**Hand-over after visit: take-out tool for long trim mouldings**

The customer is the automation workshop of a group that moulds vehicle trim. It builds about 60 take-out tools a year for its moulding machines' robots. Each tool serves one moulding, and its fitters must be able to set it with hand keys and change the setting later. They want a pneumatic end-of-arm tool frame with everything that holds the moulding and its sprues.

**The moulding**
- 3 kg, and 80 °C at take-out. No metal may touch it.
- Holding places spread over about 1,440 x 480 mm, most of them along the lower long side.
- Seven smooth patches on its face, sloping up to 45 degrees: six are 60 mm across and one is 55 mm.
- Nine places where the limp edge must be held; the wall there is 2.5 mm.
- Ten sprues, 6 to 8 mm thick, standing 12 mm out and up to 2 mm out of place. They must come away unbent.
- The mould's ejectors push it 15 mm forward while the tool touches it.

**The robot**
- Tool no heavier than 14 kg.
- At most 1,700 x 650 mm, and 380 mm deep from the changer's face.
- Acceleration 10 m/s² in any direction. The outermost holding place may lag by 3 mm.
- A stuck sprue can drag sideways with 50 N; no setting may shift.
- A shot every 50 s, three shifts.

**Connections**
- Their hand-operated changer stays. Its robot half has a six-toothed locking disc, 97 mm over the teeth. On a 140 mm circle it has eight air ports and two 8 mm pins, 195 degrees apart. We make the tool half.
- Filtered air at 6 bar, with peaks of 8; the valves are on the robot.
- 24 V DC, 0.5 A at most. The robot wants two signals: all sprues held, and moulding held.

**Cost**
Aim for €6,000 a tool, parts and assembly. Processes and suppliers are open.

## Design

**What the moulding asks**

The moulding hangs with its face upright, so its weight pulls along the holding faces. With the robot accelerating upward the load is 3 kg x (9.8 + 10) m/s² = 59 N. That is small. The harder demands are the spread of 26 holding places, the 14 kg limit and the 50 N drag on a sprue, which acts at the end of a long arm.

**A frame that can be set anywhere**

A solid plate is the simplest carrier, but 1,400 x 425 x 8 mm of aluminium weighs 12.9 kg and leaves nothing for the heads. A single spine along the middle is light, but then the arms must reach some 240 mm to each side. I choose a ladder: two rails 1,410 mm long and 325 mm apart, one near each long side of the moulding, with six cross members of 425 mm behind them. All are 25 mm slotted profile in 6063, so an arm can sit anywhere along a slot. Sawn profile needs no tooling, which suits the price. At about 0.66 kg a metre, 5.4 m weighs 3.5 kg.

Half the moulding and half the tool without its plate and changer, about 6 kg, hang on one wing. At 10 m/s² that is 60 N, 350 mm out from the inner cross member. Each rail has about 14,700 mm⁴, so the pair moves F·a²·(3L − a)/(6·E·2I) = 0.9 mm at its end, 630 mm out. Bending between the two inner members adds about 0.55 mm. A 20 mm profile of the same pattern would move 2.4 times as far and use up the 3 mm before any arm bends.

Milled connectors, 5 mm thick, join the crossings. A key on each face enters the slot of rail and member, so the frame squares itself as the M4 screws are tightened.

**Onto the robot**

The changer half is a 168 mm ring in 6061, turned and then drilled. Inside it a hardened 42CrMo4 ring carries six ramped lugs for the robot's disc, because aluminium lugs would wear. The two locating pins enter hardened bushes. Their 195 degree spacing lets the tool go on one way only.

The ring bolts to a milled plate, 210 x 205 mm, which spans the two middle members. It is 10 mm thick under the changer's ring, for the M6 threads, 4 mm inside it, where the robot's disc needs room, and 6 mm elsewhere. It also has an 18 mm window below its middle.

**One arm for nineteen heads**

Ten sprue heads and nine edge heads each need their own place, depth and angle. Fixed milled brackets would be stiffer, but every new moulding would need new ones. I use one arm for both kinds of head. A slotted bracket slides 50 mm across the profile, a 14 mm post turns and slides in its eye, an elbow swings 95 degrees each way, and the head's 14 mm shank turns in a swivel clamp. Posts of 110 and 150 mm cover the depths, 11 short and 8 long.

The brackets are milled from 7075, 1,140 of them a year. A die-casting tool at a guessed €15,000 would add €250 to each of the first year's tools, and bore, slit and threads would still need machining.

The elbow is the weakest setting. The jaw tips stand 91 mm beyond it, so 50 N gives 4.6 N m. An M5 screw tightened to 6 N m presses with about 6,000 N; with friction of 0.15 at a mean radius of 6 mm the elbow holds 5.4 N m. That margin is thin. Every hinge screw is an M5 at 6 N m and every pinch screw an M4 at 3 N m, so the key tells the fitter the torque.

**Sprues that stand out of place**

A gripper whose jaws are geared together would drag a displaced sprue to its own middle and bend it. Mine has two 14 mm pistons in one cross bore, with one air chamber and no link, so the jaws float to the sprue. Each piston gives 154 mm² x 0.6 MPa = 92 N, 20 mm from the pivot. The opening spring takes 45 N at 8 mm. That leaves (92 x 20 − 45 x 8)/42 = 35 N at the tips and 49 N 12 mm deeper, as far as a sprue reaches, before seal friction. The open jaws are 22 mm apart at the tips and 15.5 mm apart 12 mm deeper. There the sensor's trigger stands 1 mm proud and leaves 6.7 mm on its side of the middle, where an 8 mm sprue standing 2 mm off needs 6 mm.

A steel trigger lies in a channel along one jaw's teeth. A sprue anywhere on them presses it against a small plunger sensor, and empty jaws do not.

**Edges and patches**

The edge clamp uses the same 14 mm bore and O-ring. Its piston rod swings one finger through 90 degrees onto an anvil. At that point (92 − 25) N x 5.6 mm / 16.75 mm = 22 N reaches the middle of the pad, less friction. The rubber pads lie parallel on a 2.5 mm wall, and they cover the whole tips of finger and anvil, so no metal meets the moulding.

The cups carry the weight. Six have a 53 mm lip. On the 55 mm patch that would leave 1 mm a side, which hand setting can't promise, so that cup has a 48 mm lip. They are bought in silicone rated to 160 °C. Each sits on an elbow and a hardened 6 mm stem with 20 mm of spring travel, which takes the ejectors' 15 mm.

At −60 kPa the seven throats, 5,840 mm² together, pull 350 N. With friction of 0.5 they hold 175 N against the 59 N.

**Eight ports**

One port feeds all clamps and one all grippers, each through a speed controller and a tee to a lower and an upper manifold. Six ports remain. A vacuum ejector with its own port for each cup would need seven, and with one ejector for all, a single leak would loosen every cup. I use four, which serve one, two, two and two cups. If a circuit with two large cups fails, the other five still hold about 124 N. Two ports are spare, and plugged in the model.

Each ejector has a vacuum switch set at −40 kPa, where the cups together still hold 117 N. Two bought enclosures hold the boards that join ten sprue signals and four vacuum signals into the robot's two. Fourteen sensors at 12 mA and two outputs at 50 mA draw 0.27 A.

Tubes and leads are tied along the profiles, with a loop at each arm. The switches' leads run in the profile slots.

**Building and setting**

The changer goes onto the plate first, then the two middle members, the rails and the outer members. The connectors' screws stay slack until the keys have found both rails. Channel nuts slide in before the slots are closed off, and a leaf spring keeps each where it is put. Ejectors, manifolds, boxes and brackets follow. Heads are built on the bench, put in their arms and set to a sample moulding. Tubes and leads are cut to length last. A cup pulls off its nipple for replacement.

**Check against the brief**

- Size: met as set, about 1,520 x 540 x 300 mm of the 1,700 x 650 x 380 mm allowed, cables included in width and height. The heads span the holding places' 1,440 x 480 mm. With the end brackets fully out it is about 1,575 mm wide. With a long post drawn out until it only just fills its eye it is about 330 mm deep. Heads folded flat, up and down, at full reach would pass 650 mm in height, so the fitter must avoid that.
- Mass, 14 kg: I estimate 10.5 kg, and fittings and tube could bring it near 12. To be weighed.
- Holding 3 kg at 10 m/s²: to be tested. The cups' friction suffices, 175 N against 59 N, if a warm, freshly released moulding gives 0.5. But six of the seven cups lie some 75 mm below the middle of the holding places, so the upper clamps must help to keep the moulding from tipping off.
- Lag, 3 mm: to be tested. The rails give about 1.5 mm at their ends. The arms and the rails' twist come on top, and must be worked out before release.
- 50 N drag: to be tested, because of the elbow. If it slips, its hinge needs a larger screw or toothed faces.
- Patches and the 15 mm push: met on geometry. Each lip leaves 3.5 mm a side, the elbows' 95 degrees cover the 45, and the stems travel 20 mm. Edges: met if the mould leaves room, because an open finger stands 29 mm past the wall it will hold. The customer must confirm that room.
- Sprues: the open jaws take them in. Whether they come away unbent is to be tested, because the nearer jaw touches first.
- No metal on the moulding: met while its edge goes less than 21 mm into a clamp and the bare jaws are set clear of its face.
- 80 °C: met by the cups' rating; the nitrile pads' life is to be tested.
- Peaks of 8 bar: met by the milled bodies, whose 3 mm walls round the 14 mm bores see 0.8 x 14/(2 x 3) = 1.9 MPa, where 6061-T6 yields at about 270. The bought air parts' ratings aren't shown, and their makers must give them.
- Every shot: the cup stems' springs see the highest stress, 8 x 16 N x 8 mm / (π x 0.8³) x 1.15 = 730 MPa at full stroke. Life is to be tested.
- Current: met, 0.27 A of the 0.5 A. The signal for the sprues is provided. The one for the moulding is missed, because it shows only the vacuum and not the clamps.
- Changer: met on the given sizes. The 97 mm disc enters the 104 mm bore and catches 4.5 mm of each lug, and ports and pins lie on the 140 mm circle. The teeth's width and height and the ports' angles aren't given, so we must ask the customer for them.
- Hand keys: met, 3 mm for the M4 and 4 mm for the M5 screws.
- €6,000: not costed, and open until parts and assembly hours are priced. Sawn profile, one arm for 19 heads, a shared cylinder bore, bought cups and enclosures, and no casting tools serve it.

Two weak spots I don't accept. Both are needs missed, and the model below has neither remedy, so it can't be released yet. If the air fails, jaws, fingers and cups all let go, so the robot must watch its supply, but that doesn't catch a hot moulding. The clamps' feed needs a non-return valve with a hand vent, released through one of the spare ports by one more valve on the robot; how long the clamps then hold the moulding is to be tested. Still to be worked out are the valve's place between the changer and the speed controller, with its vent in a fitter's reach, and the way of its release tube. The six ports in use take six valves, so the customer must say whether the robot can have a seventh.

The clamps have no sensors, though the upper ones must keep the moulding from tipping off. A pressure switch behind that valve and the speed controller must join the moulding-held signal, which brings the draw to 0.28 A and takes one more input and cable entry on the larger enclosure; the switch doesn't see a single stuck finger, so the holding test must include one upper clamp left open. Still to be worked out are the switch's place in the clamps' line, the way of its lead, and room for a sixth entry in the enclosure's walls and for three more poles on its board.

I accept two others. The ejectors blow as long as their valves are open, up to about 420 l/min together at 6 bar: 146 at each 1.5 mm nozzle and 65 at each 1 mm nozzle. In the crowded places a fitter must first turn or draw out an arm, or turn its neighbour aside, before its other settings can move freely.

design.py (build123d, millimetres) builds the pieces and their assembly, and ends with product, the parts list, where each made piece names the folder of its shop programs. Its other words: bodies: what moves as one, the first standing still; joins: how the copies of a body hold; joints: a tree, each at 0 in the pose drawn; stops: copies that meet at the end of a range; loops: pins that close a linkage; followers: pushed along until they touch; springs: their two ends; cables: drawn only; order: each copy with the way it comes from, and how far; show: about six seconds of the product at work; stands: false if it is held, hung or bolted down; mounted: what a wall, door or bench holds; part_of: the larger machine; carries: the load of its use; yearly: how many are made in a year; spec: the ratings, loads, sizes and flows of such a product; drives: what moves each axis; tools: tool points with their payload. Part 1 of 3:

FILE: design.py
"""Ladder-frame take-out tool for a moulding machine's robot: 7 cups, 10 sprue grippers, 9 finger clamps."""
import math
from typing import NamedTuple

from build123d import *


# ---------------------------------------------------------------- sizes
LEAD_IN, LABEL_R = 0.5, 1
CARBIDE, HSS = 140, 118  # drill points
PITCH = {3: 0.5, 4: 0.7, 5: 0.8, 6: 1.0}
CLEAR = {3: 3.4, 4: 4.5, 5: 5.5, 6: 6.6}
CAP_HEAD = {3: (5.5, 2.5), 4: (7, 3), 5: (8.5, 4), 6: (10, 5)}  # ISO 4762: head, key
G18, G18_PITCH, G18_CORE, G18_DEPTH = 9.728, 0.907, 8.8, 7  # G1/8 port, ISO 228
TUBE, MAIN, LEAD, TRUNK = 4, 6, 2.2, 5  # branch tube, main tube, sensor lead, signal cable

# Frame: u along the rails, v up from the lower rail's centre, w out from the rails' front faces
HANG = 100
PROFILE, PROFILE_R, CORE_HOLE = 25, 1.5, 5
SLOT_W, SLOT_LIP, SLOT_ROOM, SLOT_WAIST, SLOT_DEPTH = 6, 2, 12.6, 4.8, 8  # inner section
VOID, VOID_AT = 3.6, 9.4
RAIL_L, RAIL_GAP = 1410, 325
MEMBER_L, MEMBER_V = 425, 154
MEMBER_U = (-680, -333, -100, 70, 265, 670)
RAIL_U = (MEMBER_U[0] + MEMBER_U[-1]) / 2  # the rails run on 30 past both outer members
CONNECTOR, CONNECTOR_TIP, CONNECTOR_T, CONNECTOR_R, CONNECTOR_HOLES = 50, 12, 5, 3, 37
KEY_L, KEY_W, KEY_H = 22, 5.9, 1.5
MEMBER_W = -PROFILE - CONNECTOR_T
NUT_L, NUT_NECK, NUT_W, NUT_TOP, NUT_FOOT = 9, 5.8, 11, 0.3, 5.2
NUT_LEAF = (3.5, 3, 0.3)  # the spring that keeps a nut where it is put: reach, width, thickness

# Mounting plate and changer
PLATE_W, PLATE_H, PLATE_T, PLATE_R, PLATE_V = 210, 205, 10, 3, 150
PLATE_U = (MEMBER_U[2] + MEMBER_U[3]) / 2
PLATE_HOLES = (MEMBER_U[3] - MEMBER_U[2], 160)
PLATE_SEAT_H, PLATE_POCKET_DEPTH, DOWEL_HOLE = 4, 6, 6.05
NAME_PLATE, NAME_PLATE_V = (108, 13, 0.5), 55
PLATE_WINDOW, PLATE_WINDOW_V = 18, -39
BOLT_CIRCLE, BOLT_START = 150, 30
CHANGER_D, CHANGER_BORE, CHANGER_T, CHANGER_CBORE, CHANGER_GRIP = 168, 104, 16, 11, 9.5
RING_D, RING_T, LUG_D, LUG_W, LUG_R = 130, 3.6, 88, 20, 2
RAMP_D, RAMP_RISE, RING_NIP = 98, 0.8, 0.03  # the ring stands proud of its seat by the nip, so that the six screws clamp it
DOWEL_D, DOWEL_PRESS, DOWEL_L, DOWEL_CIRCLE, DOWEL_START, DOWEL_SEAT, DOWEL_DEPTH = 6, 5.97, 16, 117, 90, 11, 12
# The robot half's two pins are not opposite, so the tool goes on one way only; they enter hardened bushes, DIN 179 A 8 x 10
LOCATOR_ANGLES, LOCATOR_R, LOCATOR_BUSH, LOCATOR_PRESS, LOCATOR_DEPTH = (0, 195), 70, (8, 12, 10), 11.98, 10.5
PORT_ANGLES, PORT_R, PORT_D, PORT_SEAL, PORT_SEAL_DEPTH = (45, 60, 120, 135, 225, 240, 300, 315), 70, 4, (6, 2), 1.6
SPARE_ANGLES = (60, 120)  # plugged
PORT_SEAT, PORT_DRILL, PORT_CORE_L, RING_SEAT, CHANGER_EDGE = 9.8, 5, 9, RING_D + 0.2, 1
CONTACTS, CONTACTS_V, CONTACTS_HOLES, CONTACTS_GRIP, CONTACTS_ENTRY = (52, 14, 19), 94, 26, 10.5, 5


class Bracket(NamedTuple):
    width: float
    bore: float
    eye: float  # half the eye's length
    lug: float  # from the bore's centre to the slit side
    pinch: int
    pinch_at: float
    slots: float  # between the two slots
    near: float  # the slots' ends, from the bore's centre
    far: float
    tail: float


POST_D, SLEEVE_D, SHAFT_PLAY = 14, 10, 0.07
ARM_BRACKET = Bracket(23, POST_D, 11, 18, 4, 12, 13, 25, 75, 81)
CUP_BRACKET = Bracket(20, SLEEVE_D, 8.5, 15, 4, 10, 10, 22, 62, 67)
TONGUE_T, EYE_T, BRACKET_R, SLIT, PINCH_RUNOUT = 6, 12, 3.5, 1.2, 2
BRIDGE_W, BRIDGE_T = 9, 3

# Elbow arm: the origin is the hinge, the post stands along z and the hinge lies along y
# Every pinch screw is an M4 and takes 3 N m, every hinge screw an M5 and takes 6 N m
SHORT_POST, LONG_POST = 110, 150
POST_BORE, POST_BORE_L, POST_BORE_END, POST_LEAD = 8.5, 98, 32, 0.6  # the bore ends so far below the hinge at least
HEAD_D, HEAD_TOP, HEAD_FOOT, HEAD_FLAT, HEAD_STOP = 20, 10, 16, 5, 10.8
HEAD_CBORE, HEAD_SEAT, POST_NECK = 10.5, 3, 18
SPRING_WASHER = (5.3, 10, 0.5)  # DIN 137 M5, drawn flat
SWIVEL_W, SWIVEL_TOP, SWIVEL_BOSS, SWIVEL_END, SWIVEL_R = 20, 12, 10.5, 37, 2
OFFSET, SWIVEL_PINCH = 21, (31.5, 1)
ELBOW_SWING = 95

# Cylinders of grippers and clamps
BORE, PISTON_D, GROOVE_D, GROOVE_W, SEAL = 14, 13.9, 11.4, 2, (11, 1.5)
PIN_D, PIN_PRESS, PIN_HOLE, PIN_LEAD = 3, 2.98, 3.1, 0.3
PORT_THREAD = 6
BAR, PEAK_BAR = 6, 8

# Sprue gripper: the origin is the shank's shoulder, the jaws point along z and open along x
GRIPPER_W, GRIPPER_T, GRIPPER_L, GRIPPER_NOSE, GRIPPER_CORNER, GRIPPER_EDGE = 35, 20, 52, 3, 2, 1
SHANK_L = 22
JAW_SLOT, JAW_SLOT_START, WEB, WEB_END, SLOT_R = 11.2, 7, 15, 27, 3.2
BORE_Z, AIRWAY, SIDE_PORT_Z, SIDE_PORT_L = 17, 4.2, 4.5, 8.4
MOUNT_HOLES, MOUNT_HOLE, MOUNT_Z, CENTRE_HOLE, CENTRE_HOLE_Z = 16, 4.3, 4, 5.5, 31
PIVOT_X, PIVOT_Z, JAW_SWING, JAW_STOP = 11.5, 37, 15, 16.5  # shut, and where one jaw alone stops
JAW_T, JAW_BACK, JAW_TAIL, JAW_ROOT, JAW_TIP, JAW_GAP = 11, 7, 26, 15.5, 42, 0.1
JAW_TAIL_HOLE, JAW_TAIL_HOLE_Z = 2, -13
TOOTH_FIRST, TOOTH_PITCH, TOOTH_DEPTH, TEETH = 21.5, 2.5, 1, 8
JAW_SPRING_Z, JAW_POCKET, JAW_POCKET_FLOOR = 8, 8.2, 4
JAW_SEAT, JAW_RELIEF = 2.5, (-0.6, 1.8)  # beyond its seat the pocket is a slot, in which the spring bows freely
JAW_HEEL, JAW_HEEL_R, JAW_NOTCH = 10.5, 2, 2.7  # below the pivot
SENSOR_Z, SENSOR_PITCH, SENSOR_FLOOR = 30, 0.5, 2
JAW_PISTON_L, JAW_PISTON_STUB, JAW_PISTON_GROOVE, CROWN_R, CROWN_D = 14.8, (5, 0.4), 2.7, 12, 10  # 8 of its skirt stay in the bore
# The trigger lies in a channel along the teeth; its depths count from their crests
TRIGGER_Z, TRIGGER_DEPTH, TRIGGER_L, TRIGGER_T, TRIGGER_EYE, TRIGGER_TAIL = 19, 3, 22, 3, 2.4, 3.4
TRIGGER_PIN, TRIGGER_PIN_L, TRIGGER_HOLE, TRIGGER_FLUSH, TRIGGER_SWING = 2, 10, 2.1, 5, 7  # degrees: level with the teeth, and on the channel's floor
CHANNEL_W, CHANNEL_DEPTH = 3.4, 5.8

# Finger clamp: the origin is the body's foot, the finger stands along z and closes toward -x
CLAMP_W, CLAMP_H, CLAMP_CHEEK, CLAMP_STAND = 20, 64, 8, 4
ANVIL_TIP, ANVIL_T, ANVIL_FOOT = 31, 3, 36
CLAMP_BORE_L, ROD_D, ROD_HOLE, VENT_D, VENT_Z = 46, 7.9, 8, 1.5, 43
CAP_THREAD, CAP_PITCH, CAP_THREAD_L, CAP_RELIEF, CAP_SEAT_L, CAP_L, CAP_GROOVE = 16, 1, 5.5, 2, 7.5, 12, 8.7
CAP_TAP_L, CAP_RELIEF_D, CAP_RECESS, THREAD_LEAD = 6, 14.4, (9, 1), 0.7
FLANGE_T, FLANGE_FLATS, CLAMP_SHANK_L = 4, 17, 26
CLAMP_PISTON_L, CLAMP_PISTON_GROOVE, ROD_TIP, ROD_FLATS, ROD_FLATS_L = 6.5, 2.25, 3.5, 5, 20
FINGER_SLOT, FINGER_FLOOR, FINGER_PIVOT_X, FINGER_PIVOT_Z = 14.2, 49, -6.25, 59
FINGER_T, FINGER_FACE, FINGER_BACK, FINGER_L, FINGER_TIP, FINGER_HEEL, FINGER_BOSS = 14, 3, 9.5, 25, 5, 9.5, 4.5
FINGER_NECK, FINGER_LEAD_END = 8, 3  # above the neck it is as wide as the body
FINGER_FORK, FINGER_FORK_END, CRANK, YOKE = 5.3, 3, 7.5, 2.8
DRIVE_PIN_L, DRIVE_PIN_SEAT, KNOCK_OUT = 12, 13.2, 2  # the pin is pressed home in a stepped hole
MOULDING_WALL, FINGER_SHUT, FINGER_SWING = 2.5, 90, 96  # the pads lie flat on that wall; empty, the finger swings on until they meet
PAD_L, PAD_W, PAD_T, PAD_R, PAD_PROUD = 18, CLAMP_W, 6, 2, 1  # a pad covers the whole tip, so that no metal meets the moulding
PAD_AT, ANVIL_Z = ANVIL_TIP + PAD_PROUD - PAD_L / 2, FINGER_PIVOT_Z + FINGER_FACE - 2 * PAD_T - MOULDING_WALL

# Sprung cup stem: the origin is the underside of the sleeve's collar
SLEEVE_L, COLLAR_D, COLLAR_T, STEM_D, STEM_PIN, STEM_PIN_L, STEM_PIN_Z = 56, 13, 11, 6, 2, 12, 2.5
STEM_STROKE, STEM_SPRING_L, STEM_FOOT = 20, 44, 57
STEM_PLAY, STEM_SLOT_W, KNUCKLE_SOCKET, KNUCKLE_PIN_Z = 0.06, 2.1, 11, 7
BUSH_D, BUSH_L, SLEEVE_BORE = 7, 6, 6.5  # the stem runs in a polymer bush at each end, and is free where the bracket pinches
KNUCKLE, KNUCKLE_FOOT, KNUCKLE_LAP, KNUCKLE_STOP = 14, 20, -2.5, 7.65
STEM_TOP = COLLAR_T + STEM_SPRING_L
HOLDER_TOP, HOLDER_PORT_Z, HOLDER_THREAD_L, HOLDER_BORE_L = 26, 15, 8, 13.5
GASKET_T, NIPPLE_THREAD_L, NIPPLE_FLANGE, NIPPLE_FLATS, NIPPLE_FLANGE_T = 1.6, 8, 14, 12, 4
NIPPLE_WAIST, NIPPLE_HEAD, NIPPLE_HEAD_T, NIPPLE_BORE, NIPPLE_RELIEF = 8.2, 11.5, 3, 3, (4.6, 2)
CUP_NECK, CUP_BORE, CUP_NECK_H, CUP_SEAT, CUP_FLOOR, CUP_WALL, CUP_EDGE = 18, 8, 9, 11, 18, 1.6, 0.8
CUP_DISH, CUP_FOLD_DEPTH = 6, 10.5  # from the lip to the throat, and to the fold
CUP_Z = HOLDER_TOP + GASKET_T + NIPPLE_FLANGE_T


class Cup(NamedTuple):
    lip: float
    fold: float
    throat: float
    height: float


LARGE_CUP, SMALL_CUP = Cup(53, 48, 33, 28), Cup(48, 46, 30, 25)


class Ejector(NamedTuple):
    """The origin is the supply end, and the air flows along x."""
    length: float
    supply: float  # the supply port's x
    nozzle: float
    mixer: float  # 6 to 8 of its diameters long
    cone: float  # the diffuser's length
    outlet: float


LONG_EJECTOR, SHORT_EJECTOR = Ejector(72, 16, 1.5, 3, 12, 5), Ejector(44, 6, 1, 2, 6, 3)
EJECTOR_T, EJECTOR_LOW, EJECTOR_HIGH, EJECTOR_V = 18, 8, 15, -30.5
EJECTOR_HOLES, EJECTOR_HOLES_Y, EJECTOR_CBORE, EJECTOR_SINK, EJECTOR_EDGE = 26, 10.5, 6, 3, 1
VENTURI_AT, NOSE_END, SUCTION_AT = 4, 9, 12  # from the supply port
NOSE_D, VENTURI_D, VENTURI_PLAY, VENTURI_FLOAT, SUPPLY_D, EXHAUST_D, SUCTION_D = 6.5, 8, 0.1, 0.2, 5, 6, 3
VENTURI_INLET, VENTURI_INLET_L, VENTURI_NOSE_L = 2.5, 4.3, 11
VENTURI_SEALS, VENTURI_GROOVE_W, VENTURI_GROOVE_T = ((NOSE_D, 1.2), (VENTURI_D, 13)), 2, 1.2  # the bore and the groove's start
NOSE_SEAL, TAIL_SEAL = (4, 1.5), (5.5, 1.5)
SWITCH, SWITCH_END, SWITCH_LEAD_Z = (17, 10, 11), 5, 8  # a vacuum switch on each suction port
HANGER_W, HANGER_T, HANGER_TOP, HANGER_LOW = 36, 5, 6, 24
SILENCER_L, SILENCER_W, SILENCER_STUD = 24, 23, 6
# u of the middle, size, 1 if it blows to the right
EJECTORS = [(-594, LONG_EJECTOR, -1), (-223, SHORT_EJECTOR, -1), (147, SHORT_EJECTOR, 1), (478, LONG_EJECTOR, 1)]

# Manifolds behind the rails (u of the middle, rail, outlets, the inlet's end)
MANIFOLDS = [(-15, 0, 8, -1), (-165, 0, 4, -1), (525, 1, 2, -1), (-15, 1, 5, -1)]
MANIFOLD, OUTLET_PITCH, MANIFOLD_EAR = 15, 10, 5
THROTTLE_V, THROTTLE_L, THROTTLE_GAP, THROTTLE_Z, THROTTLE_KNOBS, THROTTLE_HOLES = 168, 62, 13, 7, 30, 72
TEE_STEM, TEE_L, TEE_SPLAY = 10, 12, 20  # a tee in each outlet feeds the upper manifold too


class Sockets(NamedTuple):
    """A row of keyed sockets, JST PH, plugged from the lid's side."""
    y: float
    leads: tuple


class Terminals(NamedTuple):
    """A strip of spring terminals, whose cores come in from the board's middle."""
    y: float
    leads: tuple


class Lead(NamedTuple):
    """24 V lies on its first pole, 0 V on its last, and its signals between them."""
    poles: int
    signals: tuple  # the one that an input counts toward, or all that an output gives
    output: bool = False


class TerminalBox(NamedTuple):
    width: float
    height: float
    corner: float
    u: float
    stand: float  # from the rail's slot up to its wall
    flange_holes: float
    glands: tuple  # the wall's outward angle, and the place along it
    board: tuple
    board_holes: tuple
    rows: tuple


# An output has four poles, so that its plug fits no input
SPRUE_IN, VACUUM_IN, LINK_OUT, TRUNK_OUT = Lead(3, ("SPRUES",)), Lead(3, ("MOULDING",)), Lead(4, ("SPRUES",), True), Lead(4, ("SPRUES", "MOULDING"), True)
STRIPS = {"Lower terminal strip": Terminals(-15, 8 * (SPRUE_IN,)), "Upper terminal strip": Terminals(15, 4 * (VACUUM_IN,) + (TRUNK_OUT, SPRUE_IN))}
LARGE_BOX = TerminalBox(102, 54, 7, -19, 7.5, 72, ((90, 17), (270, -14), (270, 14), (180, 2), (0, -2)), (86, 44), ((-37, 0), (37, 0)), tuple(STRIPS.values()))
SMALL_BOX = TerminalBox(55, 45, 4, 197, PROFILE / 2, 29, ((180, 0), (0, 0)), (38, 34), ((-13, 0), (13, 0)), (Sockets(10, 2 * (SPRUE_IN,)), Sockets(-10.5, (LINK_OUT,))))
SOCKET_PITCH, SOCKET_H = 9, 8
POLE_PITCH, STRIP_END, STRIP_W, STRIP_H, STRIP_BEVEL = 2.5, 0.5, 11, 10, 2
ENTRY_W, ENTRY_Z, ENTRY_L, BUTTON, BUTTON_Y = 1.8, 3, 5, (1.7, 5, 0.8), 1.5
BOX_DEPTH, BOX_WALL, BOX_FLOOR, BOX_POST, BOX_FLANGE, BOX_FLANGE_T, LID_T = 30, 4, 3, 6, 10.5, 5, 3  # the flange ends so far below its screws
LIMITER_D, LIMITER_HEAD, LIMITER_HEAD_T = 10, 13, 1  # it takes the screw's force past the polycarbonate
LID_SCREW_IN, LID_THREAD_L, LID_EDGE = 5, 8.5, 1
BOSS_D, BOARD_Z, BOARD_T, BOARD_CORNER, BOARD_HOLE = 6, 6, 1.6, 7, 3.2
GLAND, GLAND_PITCH, GLAND_Z, GLAND_BORE, GLAND_INSERT = 12, 1.5, 21.5, 6.6, 2.3  # M12 x 1.5, EN 62444; the cables come in above the plugs and terminals
GLAND_HOLES = [(-1.4, -1.4), (-1.4, 1.4), (1.4, 1.4), (1.4, -1.4)]  # in the seal of a gland for four leads
GLAND_STUD, GLAND_L, GLAND_BEND, GLAND_ELBOW_L = 6, 22, 16, 27
MARKER = (72, 16, 0.5)
TIE_W, TIE_T, TIE_HEAD, RAIL_BUNDLE, MEMBER_BUNDLE = 2.5, 1, 4.5, 9.5, 5
RAIL_TIE_AT = ((0, -364), (0, -265), (0, 100), (1, -298), (1, -130), (1, 343), (1, 590))
LEAD_TIE_X, LEAD_TIE_Y = GRIPPER_W / 2 + LEAD / 2, 8.5  # where a tie through the mounting hole holds the sensor's lead on its gripper
MEMBER_TIE_AT = ((1, 245), (3, 276), (3, 35), (6, 232))


class Coil(NamedTuple):
    wire: float
    outer: float
    active: int  # coils between the two closed ends
    free: float
    fitted: float


# Each returns its piston or stem with twice the friction, and stays under 780 MPa at full stroke, for a stroke at every shot
JAW_SPRING = Coil(1.1, 7.6, 18, 41.5, 2 * (PIVOT_X + JAW_POCKET_FLOOR))  # 32 to 45 N
RETURN_SPRING = Coil(1.1, 13.2, 9, 44.5, CLAMP_BORE_L - CAP_L - CLAMP_PISTON_L)  # 16 to 26 N
STEM_SPRING = Coil(0.8, 8.8, 21, 66, STEM_SPRING_L)  # 9 to 16 N

# ---------------------------------------------------------------- stations
FRAME = Location((0, 0, HANG), (90, 0, 0))
LOWER, UPPER = "lower rail", "upper rail"
DOWN, RIGHT, UP, LEFT = 0, 90, 180, 270


def on_front(carrier, along, turn=0):
    """A place over the front slot of a rail, or of the cross member with that number."""
    if carrier in (LOWER, UPPER):
        return FRAME * Location((along, RAIL_GAP * (carrier == UPPER), 0), turn)
    return FRAME * Location((MEMBER_U[carrier - 1], along, MEMBER_W), turn)


class Station(NamedTuple):
    """An arm as the fitter has set it."""
    carrier: object
    along: float
    way: float  # the side of the profile on which the eye lies
    reach: float  # from the profile's centre to the eye
    height: float  # of the post's hinge, or of the sleeve's collar
    turn: float
    tilt: float
    roll: float = 0
    stem: float = 0  # from the collar to the hinge

    @property
    def seat(self):
        return on_front(self.carrier, self.along, self.way)

    @property
    def eye(self):
        return self.seat * Pos(0, -self.reach, 0)

    @property
    def post(self):
        return self.eye * Location((0, 0, self.height), self.turn)

    @property
    def hinge(self):
        return self.post * Pos(0, 0, self.stem)

    @property
    def swivel(self):
        return self.hinge * Rot(0, self.tilt, 0)

    @property
    def gripper(self):
        return self.swivel * Location((0, OFFSET, SWIVEL_TOP), self.roll)

    @property
    def clamp(self):
        return self.gripper * Pos(0, 0, CLAMP_STAND)


GRIPPERS = [
    Station(LOWER, -581, DOWN, 53, 87, 175, 5),
    Station(LOWER, -398, DOWN, 54, 86, 180, 0),
    Station(LOWER, -223, DOWN, 62, 90, 180, -3),
    Station(LOWER, -91, DOWN, 58, 93, 190, -6, -10),
    Station(LOWER, 86, DOWN, 60, 104, 190, -7, -10),
    Station(LOWER, 339, DOWN, 62, 123, 190, -8, -10),
    Station(LOWER, 630, DOWN, 62, 98, 190, -17, -10),
    Station(UPPER, 294, UP, 46, 94, 190, 0, -5),
    Station(UPPER, 570, UP, 48, 122, 200, 12, -15),
    Station(3, 147, RIGHT, 54, 134, 180, 0),
]
CLAMPS = [
    Station(1, 279, LEFT, 41, 76, 159, 4, 95),
    Station(2, 132, LEFT, 56, 103, 174, 1, 95),
    Station(3, 239, LEFT, 39, 136, 92, 3, 178),
    Station(4, 229, RIGHT, 66, 144, 177, -2, 104),
    Station(LOWER, 7, UP, 60, 70, 69, 0, 22),
    Station(LOWER, -488, DOWN, 42, 93, 170, 1, 103),
    Station(LOWER, 460, UP, 64, 117, 2, -7, 87),
    Station(UPPER, 477, UP, 33, 113, 51, -7, -159),
    Station(6, 152, RIGHT, 51, 128, 178, 0, 92),
]
CUPS = [Station(*row, stem=STEM_TOP + KNUCKLE_FOOT) for row in (
    (LOWER, -549, UP, 61, 37, 84, -31),
    (LOWER, -304, UP, 61, 43, -101, 39),
    (LOWER, -163, UP, 42, 8, -93, 44),
    (LOWER, -41, UP, 45, 33, -108, 24),
    (5, 146, LEFT, 43, 36, 156, 6),
    (LOWER, 217, UP, 57, 40, -106, 13),
    (LOWER, 555, UP, 43, 39, -95, 19),
)]
SMALL_CUPS = [CUPS[2]]
LARGE_CUPS = [s for s in CUPS if s not in SMALL_CUPS]
ARMS = GRIPPERS + CLAMPS
SHORT_ARMS = [s for s in ARMS if s.height <= SHORT_POST - TONGUE_T]
LONG_ARMS = [s for s in ARMS if s not in SHORT_ARMS]

# ---------------------------------------------------------------- features
BASE = (Align.CENTER, Align.CENTER, Align.MIN)
TOP = (Align.CENTER, Align.CENTER, Align.MAX)
X, Y, Z = Vector(1, 0, 0), Vector(0, 1, 0), Vector(0, 0, 1)


def polar(radius, angle):
    return radius * math.cos(math.radians(angle)), radius * math.sin(math.radians(angle))


def hole(at, into, d, depth, lead=0, point=0):
    """Cuts a hole from a face: with a lead-in at its mouth, and flat or with a drill's point of that angle at its end."""
    with Locations(Plane(at, z_dir=into)):
        Cylinder(d / 2, depth, align=BASE, mode=Mode.SUBTRACT)
        if lead:
            Cone(d / 2 + lead, d / 2, lead, align=BASE, mode=Mode.SUBTRACT)
        if point:
            with Locations((0, 0, depth)):
                Cone(d / 2, 0, d / 2 / math.tan(math.radians(point / 2)), align=BASE, mode=Mode.SUBTRACT)


def core_depth(size, depth):
    return depth + 2 * PITCH[size]


def tapped(at, into, size, depth):
    """Cuts a blind metric thread with its core hole."""
    hole(at, into, size, depth)
    hole(at, into, size - PITCH[size], core_depth(size, depth), point=CARBIDE)


def outline(points, plane=Plane.XY):
    """A sketch through points; a third number rounds that corner."""
    with BuildSketch(plane) as sketch:
        with BuildLine():
            Polyline(*[p[:2] for p in points], close=True)
        make_face()
        for x, y, radius in (p for p in points if len(p) == 3):
            fillet(sketch.vertices().sort_by_distance((x, y, 0))[0], radius)
    return sketch.sketch


def turned(points):
    """The solid that a half section of (radius, z) sweeps about z."""
    with BuildPart() as part:
        revolve(outline(points, Plane.XZ), Axis.Z)
    return part.part


def groove(radius, start):
    """The corners of an O-ring groove in a turned outline that runs toward +z."""
    return [(radius, start), (GROOVE_D / 2, start), (GROOVE_D / 2, start + GROOVE_W), (radius, start + GROOVE_W)]


# ---------------------------------------------------------------- frame
def profile_section():
    half = PROFILE / 2
    side = [(SLOT_W / 2, half + 1), (SLOT_W / 2, half - SLOT_LIP), (SLOT_ROOM / 2, half - SLOT_LIP, 0.4),
            (SLOT_ROOM / 2, half - SLOT_WAIST, 0.4), (SLOT_ROOM / 2 + SLOT_WAIST - SLOT_DEPTH, half - SLOT_DEPTH, 0.4)]
    slot = outline(side + [(-p[0], *p[1:]) for p in reversed(side)])
    with BuildSketch() as section:
        RectangleRounded(PROFILE, PROFILE, PROFILE_R)
        with PolarLocations(0, 4):
            add(slot, mode=Mode.SUBTRACT)
        with GridLocations(2 * VOID_AT, 2 * VOID_AT, 2, 2):
            RectangleRounded(VOID, VOID, 0.5, mode=Mode.SUBTRACT)
        Circle(CORE_HOLE / 2, mode=Mode.SUBTRACT)
    return section.sketch


def profile(length):
    with BuildPart() as part:
        extrude(profile_section(), length / 2, dir=Z, both=True)
    return part.part


def make_rail():
    return profile(RAIL_L)


def make_cross_member():
    return profile(MEMBER_L)


def connector_outline():
    a, b = CONNECTOR / 2, CONNECTOR_TIP / 2
    return outline([(x, y, CONNECTOR_R) for x, y in ((a, -b), (a, b), (b, a), (-b, a), (-a, b), (-a, -b), (-b, -a), (b, -a))])


def make_cross_connector():
    """Lies between a cross member (below, along y) and a rail (above, along x), keyed into the slot of each."""
    with BuildPart() as part:
        extrude(connector_outline(), CONNECTOR_T, dir=Z)
        with BuildSketch(Plane.XY.offset(CONNECTOR_T)):
            SlotOverall(KEY_L, KEY_W)
        extrude(amount=KEY_H)
        with BuildSketch():
            SlotOverall(KEY_L, KEY_W, rotation=90)
        extrude(amount=-KEY_H)
        chamfer(part.edges().group_by(Axis.Z)[0] + part.edges().group_by(Axis.Z)[-1], LEAD_IN)
        with PolarLocations(CONNECTOR_HOLES / 2, 4):
            Hole(CLEAR[4] / 2)
    return part.part


def ring_of(circle, count, start):
    return [polar(circle / 2, start + 360 * k / count) for k in range(count)]


PLATE_SCREWS = [(i * PLATE_HOLES[0] / 2, j * PLATE_HOLES[1] / 2) for i in (-1, 1) for j in (-1, 1)]
CHANGER_SCREWS = ring_of(BOLT_CIRCLE, 6, BOLT_START)
DOWELS = ring_of(DOWEL_CIRCLE, 2, DOWEL_START)
LOCATORS = [polar(LOCATOR_R, angle) for angle in LOCATOR_ANGLES]
RING_SEAT_T = RING_T - RING_NIP
CONTACTS_SCREWS = [(i * CONTACTS_HOLES / 2, CONTACTS_V) for i in (-1, 1)]


def make_mounting_plate():
    """z = 0 is its back, where the changer sits; the front is at -z."""
    with BuildPart() as part:
        with BuildSketch(Plane.XY.offset(-PLATE_T)):
            RectangleRounded(PLATE_W, PLATE_H, PLATE_R)
        extrude(amount=PLATE_T - PLATE_SEAT_H)
        Cylinder(CHANGER_D / 2, PLATE_SEAT_H, align=TOP)  # the changer's seat
        hole((0, 0, 0), -Z, CHANGER_BORE, PLATE_POCKET_DEPTH)  # room for the robot half's disc
        hole((0, PLATE_WINDOW_V, 0), -Z, PLATE_WINDOW, PLATE_T)
        with Locations(*PLATE_SCREWS):
            Hole(CLEAR[5] / 2)
        with Locations(*CHANGER_SCREWS):
            Hole(6 / 2)
        for at in DOWELS:
            hole(at, -Z, DOWEL_HOLE, PLATE_T, LEAD_IN)
        with Locations(*CONTACTS_SCREWS):
            Hole(3 / 2)
    return part.part


def label(size):
    with BuildPart() as part:
        with BuildSketch():
            RectangleRounded(size[0], size[1], LABEL_R)
        extrude(amount=size[2])
    return part.part


def make_name_plate():
    return label(NAME_PLATE)


def make_changer_body():
    """The tool half of a hand-operated bayonet changer; z points to the robot"""
    rim, bore, seat, c, e = CHANGER_D / 2, CHANGER_BORE / 2, RING_SEAT / 2, LEAD_IN, CHANGER_EDGE
    with BuildPart() as part:
        add(turned([(seat + c, 0), (rim - c, 0), (rim, c), (rim, CHANGER_T - e), (rim - e, CHANGER_T), (bore + e, CHANGER_T),
                    (bore, CHANGER_T - e), (bore, RING_SEAT_T), (seat, RING_SEAT_T), (seat, c)]))
        with Locations(*[(*at, CHANGER_T) for at in CHANGER_SCREWS]):
            CounterBoreHole(CLEAR[6] / 2, CHANGER_CBORE / 2, CHANGER_T - CHANGER_GRIP)
        for at in DOWELS:
            hole((*at, RING_SEAT_T), Z, DOWEL_PRESS, DOWEL_DEPTH - RING_SEAT_T, c)
        for at in LOCATORS:
            hole((*at, CHANGER_T), -Z, LOCATOR_PRESS, LOCATOR_DEPTH, c)
        for angle in PORT_ANGLES:
            face, mouth, inward = (*polar(PORT_R, angle), CHANGER_T), (*polar(rim, angle), CHANGER_T / 2), polar(-1, angle)
            hole(face, -Z, PORT_SEAT, PORT_SEAL_DEPTH)
            hole(face, -Z, PORT_D, CHANGER_T / 2, point=CARBIDE)
            hole(mouth, inward, G18, G18_DEPTH)
            hole(mouth, inward, G18_CORE, PORT_CORE_L, point=HSS)
            hole(mouth, inward, PORT_DRILL, rim - PORT_R + 1, point=HSS)
    return part.part


LUG_ANGLES, RAMP_SLOPE = [DOWEL_START + 60 * k for k in range(6)], RAMP_RISE / (LUG_W / 2)


def make_lock_ring():
    """The teeth of the robot half's disc turn in under its six lugs; a ramp on each draws the halves together, and the ground flat behind it holds them"""
    with BuildPart() as part:
        with BuildSketch() as ring:
            Circle(RING_D / 2)
            Circle(CHANGER_BORE / 2, mode=Mode.SUBTRACT)
            with PolarLocations(LUG_D / 2, 6, start_angle=DOWEL_START):
                Rectangle((CHANGER_BORE - LUG_D) / 2 + 2, LUG_W, align=(Align.MIN, Align.CENTER))
            fillet([v for v in ring.vertices() if math.hypot(v.X, v.Y) < CHANGER_BORE / 2 + 1], LUG_R)
            with Locations(*DOWELS):
                Circle(DOWEL_D / 2 + 0.15, mode=Mode.SUBTRACT)
        extrude(amount=RING_T)
        ramp = outline([(0, 0), (LUG_W / 2 + 1, 0), (LUG_W / 2 + 1, RAMP_SLOPE * (LUG_W / 2 + 1))], Plane.YZ.offset(RAMP_D / 2))
        for angle in LUG_ANGLES:
            extrude(Rot(0, 0, angle) * ramp, (RAMP_D - LUG_D) / 2 + 1, dir=polar(-1, angle), mode=Mode.SUBTRACT)
    return part.part


# ---------------------------------------------------------------- brackets and elbow arms
def bracket_outline(b):
    half = b.width / 2
    return outline([(-b.lug, -b.eye, 1.5), (half, -b.eye, b.eye - 2), (half, b.tail, BRACKET_R), (-half, b.tail, BRACKET_R),
                    (-half, b.eye, BRACKET_R), (-b.lug, b.eye, 1)])


def bracket_slots(b):
    with BuildSketch() as slots:
        with Locations(*[(side * b.slots / 2, (b.near + b.far) / 2) for side in (-1, 1)]):
            SlotCenterToCenter(b.far - b.near, CLEAR[4], rotation=90)
    return slots.sketch


def bracket(b):
    """The origin is the eye's centre, level with the face that the tongue lies on; the tongue runs along y."""
    low = TONGUE_T - EYE_T
    with BuildPart() as part:
        extrude(bracket_outline(b), TONGUE_T, dir=Z)
        extrude(bracket_outline(b), low, dir=Z)
        with Locations((0, b.eye, 0)):
            Box(2 * b.lug, b.tail, EYE_T, align=(Align.CENTER, Align.MIN, Align.MAX), mode=Mode.SUBTRACT)
        extrude(bracket_slots(b), TONGUE_T, dir=Z, mode=Mode.SUBTRACT)
        hole((0, 0, TONGUE_T), -Z, b.bore, EYE_T, LEAD_IN)
        hole((-b.pinch_at, -b.eye, 0), Y, CLEAR[b.pinch], b.eye)
        tapped((-b.pinch_at, 0, 0), Y, b.pinch, b.eye + PINCH_RUNOUT)
        Box(b.lug, SLIT, EYE_T, align=(Align.MAX, Align.CENTER, Align.CENTER), mode=Mode.SUBTRACT)
    return part.part


def make_arm_bracket():
    return bracket(ARM_BRACKET)


def make_cup_bracket():
    return bracket(CUP_BRACKET)


def bridge_washer(b):
    with BuildPart() as part:
        with BuildSketch():
            RectangleRounded(b.width, BRIDGE_W, 1.5)
            with GridLocations(b.slots, 0, 2, 1):
                Circle(4.3 / 2, mode=Mode.SUBTRACT)
        extrude(amount=BRIDGE_T)
    return part.part


def make_arm_washer():
    return bridge_washer(ARM_BRACKET)


def make_cup_washer():
    return bridge_washer(CUP_BRACKET)


def post_bore(length):
    return min(POST_BORE_L, length - POST_BORE_END)


def post(length):
    shaft, head, c = (POST_D - SHAFT_PLAY) / 2, HEAD_D / 2, LEAD_IN
    with BuildPart() as part:
        add(turned([(0, -length), (shaft - c, -length), (shaft, c - length), (shaft, -POST_NECK), (head - 1, -HEAD_FOOT),
                    (head, 1 - HEAD_FOOT), (head, HEAD_TOP - 1), (head - 1, HEAD_TOP), (0, HEAD_TOP)]))
        hole((0, 0, -length), Z, POST_BORE, post_bore(length), POST_LEAD, point=CARBIDE)
        with Locations((0, HEAD_FLAT, -HEAD_STOP)):  # the flat's shoulder ends the elbow's swing
            Box(HEAD_D, HEAD_D, 2 * HEAD_D, align=(Align.CENTER, Align.MIN, Align.MIN), mode=Mode.SUBTRACT)
        hole((0, -head, 0), Y, CLEAR[5], HEAD_D)
        hole((0, -head, 0), Y, HEAD_CBORE, head - HEAD_SEAT)
    return part.part


def make_short_post():
    return post(SHORT_POST)


def make_long_post():
    return post(LONG_POST)


def swivel_outline():
    half = SWIVEL_W / 2
    return outline([(-half, HEAD_FLAT), (half, HEAD_FLAT), (half, SWIVEL_END, SWIVEL_R), (-half, SWIVEL_END, SWIVEL_R)])


def make_swivel_clamp():
    half = SWIVEL_W / 2
    with BuildPart() as part:
        extrude(Pos(0, 0, -half) * swivel_outline(), half + SWIVEL_TOP, dir=Z)
        with BuildSketch(Plane.XZ.offset(-HEAD_FLAT)):  # rounded about the hinge where it passes the post's shoulder
            Rectangle(SWIVEL_W, half, align=(Align.CENTER, Align.MAX))
            Circle(half, mode=Mode.SUBTRACT)
        extrude(amount=HEAD_FLAT - SWIVEL_BOSS, mode=Mode.SUBTRACT)
        hole((0, OFFSET, SWIVEL_TOP), -Z, POST_D, half + SWIVEL_TOP, LEAD_IN)
        hole((0, HEAD_FLAT, 0), Y, 5, OFFSET - HEAD_FLAT)
        hole((-half, *SWIVEL_PINCH), X, CLEAR[4], half)
        hole((0, *SWIVEL_PINCH), X, 4, half)
        with Locations((0, OFFSET, 0)):
            Box(SLIT, SWIVEL_END, 2 * SWIVEL_W, align=(Align.CENTER, Align.MIN, Align.CENTER), mode=Mode.SUBTRACT)
    return part.part


# ---------------------------------------------------------------- sprue gripper
def gripper_outline():
    half, c = GRIPPER_W / 2, GRIPPER_CORNER
    with BuildSketch(Plane.XZ) as sketch:
        with BuildLine():
            Polyline((-half, GRIPPER_L - GRIPPER_NOSE), (-half, c), (c - half, 0), (half - c, 0), (half, c), (half, GRIPPER_L - GRIPPER_NOSE))
            ThreePointArc((half, GRIPPER_L - GRIPPER_NOSE), (0, GRIPPER_L), (-half, GRIPPER_L - GRIPPER_NOSE))
        make_face()
        fillet(sketch.vertices().group_by(Axis.Y)[-1], 3)
    return sketch.sketch


def make_gripper_body():
    half, face, shank = GRIPPER_W / 2, GRIPPER_T / 2, (POST_D - SHAFT_PLAY) / 2
    with BuildPart() as part:
        extrude(gripper_outline(), face, both=True)
        chamfer([e for f in part.faces().filter_by(Axis.Y) for e in f.edges() if e.center().Z > 0.1], GRIPPER_EDGE)
        add(turned([(0, 0), (shank, 0), (shank, LEAD_IN - SHANK_L), (shank - LEAD_IN, -SHANK_L), (0, -SHANK_L)]))
        with Locations((0, 0, WEB_END)):  # the slot's flat floor stops the jaws' heels
            Box(GRIPPER_W, JAW_SLOT, GRIPPER_L, align=BASE, mode=Mode.SUBTRACT)
        for side in (-1, 1):
            with BuildSketch(Plane.YZ.offset(side * WEB)):
                with Locations((0, JAW_SLOT_START)):
                    RectangleRounded(JAW_SLOT, GRIPPER_L, SLOT_R, align=(Align.CENTER, Align.MIN))
            extrude(amount=side * (half - WEB), mode=Mode.SUBTRACT)
            hole((side * half, 0, BORE_Z), -side * X, BORE + 2 * LEAD_IN, half - WEB)
            hole((side * WEB, 0, BORE_Z), -side * X, BORE, WEB, LEAD_IN)  # the seal meets a lead-in all round
            hole((side * MOUNT_HOLES / 2, -face, MOUNT_Z), Y, MOUNT_HOLE, GRIPPER_T)
            hole((side * PIVOT_X, -face, PIVOT_Z), Y, PIN_PRESS, GRIPPER_T, PIN_LEAD)
        hole((0, -face, CENTRE_HOLE_Z), Y, CENTRE_HOLE, GRIPPER_T)
        hole((0, 0, -SHANK_L), Z, AIRWAY, SHANK_L + BORE_Z)
        hole((0, 0, -SHANK_L), Z, 5, PORT_THREAD)  # M5 air port
        tapped((0, -face, SIDE_PORT_Z), Y, 5, SIDE_PORT_L)  # spare M5 air port
    return part.part


def jaw_face(z):
    """x of the open jaw's gripping face at z; shut, the face lies on the gripper's middle plane."""
    return z * math.tan(math.radians(JAW_SWING)) - (PIVOT_X - JAW_GAP) / math.cos(math.radians(JAW_SWING))


TOOTH_ROOTS = [(jaw_face(z) + TOOTH_DEPTH, z) for z in (TOOTH_FIRST + k * TOOTH_PITCH for k in range(TEETH))]


# The trigger's own frame: its origin is its pin, x runs along the teeth, y out of them, and z along the pin
TRIGGER_X = jaw_face(TRIGGER_Z) + TRIGGER_DEPTH / math.cos(math.radians(JAW_SWING))
TRIGGER = Location(Plane((TRIGGER_X, 0, TRIGGER_Z), x_dir=(math.sin(math.radians(JAW_SWING)), 0, math.cos(math.radians(JAW_SWING))), z_dir=(0, -1, 0)))
CHANNEL_FLOOR = TRIGGER_DEPTH - CHANNEL_DEPTH


def jaw_outline():
    tail, root = WEB - PIVOT_X, jaw_face(JAW_ROOT)
    return outline([(tail, -JAW_TAIL, 1), (JAW_BACK, -JAW_TAIL, 2), (JAW_BACK, JAW_TIP, 2.5), (jaw_face(JAW_TIP), JAW_TIP, 0.5),
                    (root, JAW_ROOT, 5), (root, -JAW_HEEL, JAW_HEEL_R), (tail, -JAW_NOTCH, 2.6)], Plane.XZ)


def jaw_relief():
    with BuildSketch(Plane.YZ.offset(JAW_POCKET_FLOOR - JAW_SEAT)) as slot:
        with Locations((0, JAW_SPRING_Z + sum(JAW_RELIEF) / 2)):
            SlotCenterToCenter(JAW_RELIEF[1] - JAW_RELIEF[0], JAW_POCKET, rotation=90)
    return slot.sketch


def make_jaw():
    """The origin is its pivot; it is drawn open. Its heel stops it with 8 mm of the piston's skirt in the bore."""
    with BuildPart() as part:
        extrude(jaw_outline(), JAW_T / 2, both=True)
        chamfer([e for f in part.faces().filter_by(Axis.Y) for e in f.edges()], PIN_LEAD)
        for x, z in TOOTH_ROOTS:
            extrude(outline([(x, z), (x - 2, z + 2), (x - 2, z - 2)], Plane.XZ), JAW_T, both=True, mode=Mode.SUBTRACT)
        with Locations(TRIGGER * Pos(0, CHANNEL_FLOOR, 0)):  # takes the trigger, or clears the other jaw's
            Box(4 * TRIGGER_L, 2 * CHANNEL_DEPTH, CHANNEL_W, align=(Align.CENTER, Align.MIN, Align.CENTER), mode=Mode.SUBTRACT)
        hole((TRIGGER_X, -JAW_T / 2, TRIGGER_Z), Y, TRIGGER_PIN, JAW_T)
        hole((0, -JAW_T / 2, 0), Y, PIN_HOLE, JAW_T, PIN_LEAD)
        hole((JAW_POCKET_FLOOR, 0, JAW_SPRING_Z), -X, JAW_POCKET, JAW_T)
        extrude(jaw_relief(), JAW_T, dir=-X, mode=Mode.SUBTRACT)
        hole((JAW_BACK, 0, SENSOR_Z), -X, 5, JAW_T)
        hole((SENSOR_FLOOR, 0, SENSOR_Z), -X, CLEAR[5], JAW_T)
        hole((JAW_BACK, 0, JAW_TAIL_HOLE_Z), -X, JAW_TAIL_HOLE, JAW_BACK)
    return part.part


TRIGGER_BACK = CHANNEL_FLOOR + TRIGGER_L * math.tan(math.radians(TRIGGER_SWING))  # at its tip
TRIGGER_FRONT = TRIGGER_DEPTH + TRIGGER_L * math.tan(math.radians(TRIGGER_FLUSH))


def make_trigger():
    """A sprue anywhere on the teeth presses it level with them, and so pushes the sensor's plunger in by 0.9. The plunger returns it until its toe lands"""
    eye, toe = TRIGGER_EYE, -TRIGGER_TAIL
    with BuildPart() as part:
        extrude(outline([(toe, CHANNEL_FLOOR, 0.3), (toe + 1, CHANNEL_FLOOR, 0.3), (-1, -eye, 1), (0, -eye), (TRIGGER_L, TRIGGER_BACK, 0.3), (TRIGGER_L, TRIGGER_FRONT, 1),
                         (-1, TRIGGER_DEPTH, 1.5), (toe, 0, 1.5)]), TRIGGER_T, dir=Z)
        Hole(TRIGGER_HOLE / 2)
    return part.part


def jaw_stroke(angle):
    """How far the piston's crown must move to shut its jaw by that angle."""
    a, behind = math.radians(angle), CROWN_R - (WEB - PIVOT_X)
    return round(((PIVOT_Z - BORE_Z) * math.sin(a) - behind) / math.cos(a) + behind - 0.005, 2)


CROWN_H = CROWN_R - math.sqrt(CROWN_R**2 - (CROWN_D / 2) ** 2)


def make_jaw_piston():
    """z runs outward; the stub leaves room for the air behind it"""
    r, top, (stub, back) = PISTON_D / 2, JAW_PISTON_L - CROWN_H, JAW_PISTON_STUB
    with BuildPart() as part:
        with BuildSketch(Plane.XZ):
            with BuildLine():
                Polyline((0, JAW_PISTON_L), (0, 0), (stub / 2, 0), (stub / 2, back), (r - 0.2, back), (r, back + 0.2), *groove(r, JAW_PISTON_GROOVE),
                         (r, top - 2), (CROWN_D / 2, top))
                RadiusArc((CROWN_D / 2, top), (0, JAW_PISTON_L), -CROWN_R)
            make_face()
        revolve(axis=Axis.Z)
    return part.part


def spring(coil):
    """The room that the coils fill as fitted"""
    with BuildPart() as part:
        Cylinder(coil.outer / 2, coil.fitted, align=BASE)
        Cylinder(coil.outer / 2 - coil.wire, coil.fitted, align=BASE, mode=Mode.SUBTRACT)
    return part.part


def make_jaw_spring():
    return spring(JAW_SPRING)


# ---------------------------------------------------------------- finger clamp
CRANK_PIN = polar(CRANK, -FINGER_SWING / 2)
DRIVE_PIN_X, DRIVE_PIN_Z = FINGER_PIVOT_X + CRANK_PIN[0], FINGER_PIVOT_Z + CRANK_PIN[1]
CLAMP_STROKE, CLAMP_SHUT = -2 * CRANK_PIN[1], polar(CRANK, FINGER_SHUT - FINGER_SWING / 2)[1] - CRANK_PIN[1]


def clamp_outline():
    half = CLAMP_W / 2
    return outline([(-half, 0), (half, 0), (half, CLAMP_H - CLAMP_CHEEK, 4), (half - CLAMP_CHEEK, CLAMP_H, 4), (-half, CLAMP_H, 4), (-half, ANVIL_Z, 3.2),
                    (-ANVIL_TIP, ANVIL_Z), (-ANVIL_TIP, ANVIL_Z - ANVIL_T, 2), (-half, ANVIL_FOOT, 6)], Plane.XZ)


def make_clamp_body():
    half = CLAMP_W / 2
    with BuildPart() as part:
        extrude(clamp_outline(), half, both=True)
        with Locations((0, 0, FINGER_FLOOR)):
            Box(2 * CLAMP_W, FINGER_SLOT, CLAMP_H, align=BASE, mode=Mode.SUBTRACT)
        hole((0, 0, 0), Z, CAP_THREAD, CAP_TAP_L)
        hole((0, 0, 0), Z, CAP_THREAD - CAP_PITCH, CAP_SEAT_L)
        hole((0, 0, CAP_SEAT_L), Z, BORE, CLAMP_BORE_L - CAP_SEAT_L, LEAD_IN)
        hole((0, 0, 0), Z, ROD_HOLE, CLAMP_H - CLAMP_CHEEK)
        hole((0, -half, VENT_Z), Y, VENT_D, half)
        hole((FINGER_PIVOT_X, -half, FINGER_PIVOT_Z), Y, PIN_PRESS, CLAMP_W, PIN_LEAD)
        hole((DRIVE_PIN_X, -half, DRIVE_PIN_Z), Y, CLEAR[3], CLAMP_W)  # the drive pin is pressed in through here
    return part.part


def make_clamp_shank():
    """The clamp's shank and the end cap of its cylinder."""
    shank, flange, thread, r, c = (POST_D - SHAFT_PLAY) / 2, CLAMP_W / 2 - 0.25, CAP_THREAD / 2, PISTON_D / 2, LEAD_IN
    end, relief = -FLANGE_T - CLAMP_SHANK_L, CAP_RELIEF_D / 2
    with BuildPart() as part:
        add(turned([(0, end), (shank - c, end), (shank, end + c), (shank, -FLANGE_T), (flange - c, -FLANGE_T), (flange, c - FLANGE_T), (flange, 0),
                    (relief, 0), (relief, CAP_RELIEF), (thread, CAP_RELIEF), (thread, CAP_THREAD_L - THREAD_LEAD), (thread - THREAD_LEAD, CAP_THREAD_L), (r, CAP_THREAD_L),
                    *groove(r, CAP_GROOVE), (r, CAP_L - 0.3), (r - 0.3, CAP_L), (0, CAP_L)]))
        with Locations(*[(0, side * (FLANGE_FLATS / 2 + 2), 0) for side in (-1, 1)]):
            Box(CLAMP_W, 4, FLANGE_T, align=TOP, mode=Mode.SUBTRACT)
        hole((0, 0, end), Z, AIRWAY, CAP_L - end)
        hole((0, 0, end), Z, 5, PORT_THREAD)  # M5 air port
        hole((0, 0, CAP_L), -Z, *CAP_RECESS)  # lets the air under the piston
    return part.part


ROD_PIN_Z = DRIVE_PIN_Z - CAP_L


def yoke():
    """The finger's pin slides in it."""
    with BuildSketch(Plane.XZ) as slot:
        with Locations((0, ROD_PIN_Z)):
            SlotCenterToCenter(YOKE, PIN_HOLE)
    return slot.sketch


def make_clamp_piston():
    """The flats on its rod enter the finger's fork and turn the yoke toward the pin"""
    r, rod, top = PISTON_D / 2, ROD_D / 2, ROD_PIN_Z + ROD_TIP
    with BuildPart() as part:
        add(turned([(0, 0), (r - 0.3, 0), (r, 0.3), *groove(r, CLAMP_PISTON_GROOVE), (r, CLAMP_PISTON_L - LEAD_IN), (r - LEAD_IN, CLAMP_PISTON_L),
                    (rod, CLAMP_PISTON_L), (rod, top - LEAD_IN), (rod - LEAD_IN, top), (0, top)]))
        for side in (-1, 1):
            flat, foot = side * ROD_FLATS / 2, top - ROD_FLATS_L
            cut = outline([(flat, foot), (side * ROD_D, foot), (side * ROD_D, top), (flat - side * LEAD_IN, top), (flat, top - LEAD_IN)], Plane.YZ)
            extrude(cut, ROD_D, both=True, mode=Mode.SUBTRACT)
        extrude(yoke(), ROD_D, both=True, mode=Mode.SUBTRACT)
    return part.part


def finger_outline():
    return outline([(FINGER_FACE, FINGER_L), (FINGER_FACE, FINGER_BOSS, 3.2), (-FINGER_BOSS, FINGER_BOSS, 4), (-FINGER_BOSS, -2, 4), (FINGER_FACE, -FINGER_HEEL, 4),
                    (FINGER_BACK, -FINGER_HEEL, 4), (FINGER_BACK, FINGER_L / 2, 20), (FINGER_FACE + FINGER_TIP, FINGER_L, 3)], Plane.XZ)

def finger_above(z):
    with BuildSketch(Plane.XZ) as tip:
        add(Plane.XZ.to_local_coords(finger_outline()))
        with Locations((0, z)):
            Rectangle(2 * FINGER_L, FINGER_L, align=(Align.CENTER, Align.MAX), mode=Mode.SUBTRACT)
    return tip.sketch


def make_finger():
    """The origin is its pivot; it is drawn open. Its heel has a lead-in for the body's slot, and its tip backs the whole pad."""
    with BuildPart() as part:
        extrude(finger_outline(), FINGER_T / 2, both=True)
        chamfer([e for f in part.faces().filter_by(Axis.Y) for e in f.edges()], PIN_LEAD)
        extrude(finger_above(FINGER_LEAD_END), FINGER_T / 2, both=True)
        extrude(finger_above(FINGER_NECK), PAD_W / 2, both=True)
        hole((CRANK_PIN[0], -FINGER_T / 2, CRANK_PIN[1]), Y, PIN_PRESS, DRIVE_PIN_SEAT, PIN_LEAD)
        hole((CRANK_PIN[0], -FINGER_T / 2, CRANK_PIN[1]), Y, KNOCK_OUT, FINGER_T)
        hole((0, -FINGER_T / 2, 0), Y, PIN_HOLE, FINGER_T, PIN_LEAD)
        with Locations((0, 0, FINGER_FORK_END)):
            Box(2 * FINGER_L, FINGER_FORK, FINGER_L, align=TOP, mode=Mode.SUBTRACT)
    return part.part


def make_pad():
    with BuildPart() as part:
        with BuildSketch():
            RectangleRounded(PAD_L, PAD_W, PAD_R)
        extrude(amount=PAD_T)
    return part.part


def make_return_spring():
    return spring(RETURN_SPRING)


# ---------------------------------------------------------------- cup station
def make_guide_sleeve():
    r, collar, c = (SLEEVE_D - SHAFT_PLAY) / 2, COLLAR_D / 2, LEAD_IN
    with BuildPart() as part:
        add(turned([(0, -SLEEVE_L), (r - c, -SLEEVE_L), (r, c - SLEEVE_L), (r, 0), (collar - c, 0), (collar, c), (collar, COLLAR_T - c), (collar - c, COLLAR_T), (0, COLLAR_T)]))
        Hole(SLEEVE_BORE / 2)
        hole((0, 0, COLLAR_T), -Z, BUSH_D, BUSH_L, PIN_LEAD)
        hole((0, 0, -SLEEVE_L), Z, BUSH_D, BUSH_L, PIN_LEAD)
        hole((0, -collar, STEM_PIN_Z), Y, STEM_PIN, COLLAR_D)
    return part.part


def stem_slot():
    """The sleeve's pin runs in it. It lies along the hinge, so that a tilted cup bears on the stem's round flanks"""
    with BuildSketch(Plane.XZ) as slot:
        with Locations((0, STEM_PIN_Z + STEM_STROKE / 2)):
            SlotOverall(STEM_STROKE + STEM_PIN, STEM_SLOT_W, rotation=90)
    return slot.sketch


def make_stem():
    """It enters the knuckle at its full diameter, and is pinned there."""
    with BuildPart() as part:
        with Locations((0, 0, -STEM_FOOT)):
            Cylinder((STEM_D - STEM_PLAY) / 2, STEM_FOOT + STEM_TOP + KNUCKLE_SOCKET, align=BASE)
        chamfer(part.edges().filter_by(GeomType.CIRCLE), LEAD_IN)
        extrude(stem_slot(), STEM_D, both=True, mode=Mode.SUBTRACT)
        hole((0, -STEM_D, STEM_TOP + KNUCKLE_PIN_Z), Y, STEM_PIN, 2 * STEM_D)
    return part.part


def make_stem_spring():
    return spring(STEM_SPRING)


def lap_outline(end):
    """A bar that is round about the hinge, and square at z = end."""
    with BuildSketch(Plane.XZ) as sketch:
        with Locations((0, end / 2)):
            Rectangle(KNUCKLE, abs(end))
        Circle(KNUCKLE / 2)
    return sketch.sketch


def make_knuckle():
    half = KNUCKLE / 2
    with BuildPart() as part:
        extrude(lap_outline(-KNUCKLE_FOOT), half, both=True)
        with Locations((0, KNUCKLE_LAP, -KNUCKLE_STOP)):
            Box(KNUCKLE, KNUCKLE, 2 * KNUCKLE, align=(Align.CENTER, Align.MIN, Align.MIN), mode=Mode.SUBTRACT)
        hole((0, -half, 0), Y, CLEAR[5], KNUCKLE)
        hole((0, 0, -KNUCKLE_FOOT), Z, STEM_D, KNUCKLE_SOCKET, PIN_LEAD)
        hole((0, -half, KNUCKLE_PIN_Z - KNUCKLE_FOOT), Y, STEM_PIN, KNUCKLE)
    return part.part


def make_cup_holder():
    half = KNUCKLE / 2
    with BuildPart() as part:
        extrude(lap_outline(HOLDER_TOP), half, both=True)
        with Locations((0, KNUCKLE_LAP, KNUCKLE_STOP)):
            Box(KNUCKLE, KNUCKLE, 2 * KNUCKLE, align=(Align.CENTER, Align.MAX, Align.MAX), mode=Mode.SUBTRACT)
        hole((0, -half, 0), Y, 5, KNUCKLE)
        hole((0, 0, HOLDER_TOP), -Z, 6, HOLDER_THREAD_L)
        hole((0, 0, HOLDER_TOP), -Z, 5, HOLDER_BORE_L, point=CARBIDE)
        tapped((0, half, HOLDER_PORT_Z), -Y, 5, PORT_THREAD)  # M5 vacuum port
    return part.part


def make_cup_nipple():
    """M6 nipple for a cup with an 8 mm bore."""
    flange, waist, head, seat = NIPPLE_FLANGE / 2, NIPPLE_WAIST / 2, NIPPLE_HEAD / 2, NIPPLE_FLANGE_T + CUP_SEAT
    top, neck, thread = seat + NIPPLE_HEAD_T, NIPPLE_RELIEF[0] / 2, -NIPPLE_RELIEF[1]
    with BuildPart() as part:
        add(turned([(0, -NIPPLE_THREAD_L), (neck, -NIPPLE_THREAD_L), (6 / 2, THREAD_LEAD - NIPPLE_THREAD_L), (6 / 2, thread), (neck, thread), (neck, 0), (flange, 0),
                    (flange, NIPPLE_FLANGE_T), (waist, NIPPLE_FLANGE_T), (waist, seat), (head, seat), (head, seat + 1), (waist, top), (0, top)]))
        with Locations(*[(0, side * (NIPPLE_FLATS / 2 + 1), 0) for side in (-1, 1)]):
            Box(NIPPLE_FLANGE, 2, NIPPLE_FLANGE_T, align=BASE, mode=Mode.SUBTRACT)
        Hole(NIPPLE_BORE / 2)
    return part.part


# ---------------------------------------------------------------- vacuum ejector
def ejector_screws(length):
    return [((length + side * EJECTOR_HOLES) / 2, EJECTOR_HOLES_Y) for side in (-1, 1)]


def ejector_body(e):
    half, length = EJECTOR_T / 2, e.length
    with BuildPart() as part:
        with Locations((0, -EJECTOR_LOW, 0)):
            Box(length, EJECTOR_LOW + EJECTOR_HIGH, EJECTOR_T, align=(Align.MIN, Align.MIN, Align.CENTER))
        chamfer(part.edges().filter_by(Axis.X), EJECTOR_EDGE)
        hole((length, 0, 0), -X, G18, G18_DEPTH)  # G1/8 for the silencer
        hole((length, 0, 0), -X, G18_CORE, PORT_CORE_L, point=CARBIDE)
        hole((length, 0, 0), -X, VENTURI_D, length - e.supply - NOSE_END, point=HSS)
        hole((e.supply + NOSE_END, 0, 0), -X, NOSE_D, NOSE_END - VENTURI_AT)  # the nose's seal passes the suction ports freely, and the drill's cone leads it in
        hole((e.supply + VENTURI_AT, 0, 0), -X, SUPPLY_D, VENTURI_AT, point=CARBIDE)
        for x in (e.supply, e.supply + SUCTION_AT):  # M5 ports, used from either side
            hole((x, 0, -half), Z, 5, EJECTOR_T)
        for at in ejector_screws(length):
            hole((*at, -half), Z, CLEAR[3], EJECTOR_T)
            for side in (-1, 1):
                hole((*at, side * half), -side * Z, EJECTOR_CBORE, EJECTOR_SINK)
    return part.part


def make_long_ejector():
    return ejector_body(LONG_EJECTOR)


def make_short_ejector():
    return ejector_body(SHORT_EJECTOR)


SUCTION_Z = SUCTION_AT - VENTURI_AT


def venturi_length(e):
    return e.length - SILENCER_STUD - VENTURI_FLOAT - e.supply - VENTURI_AT
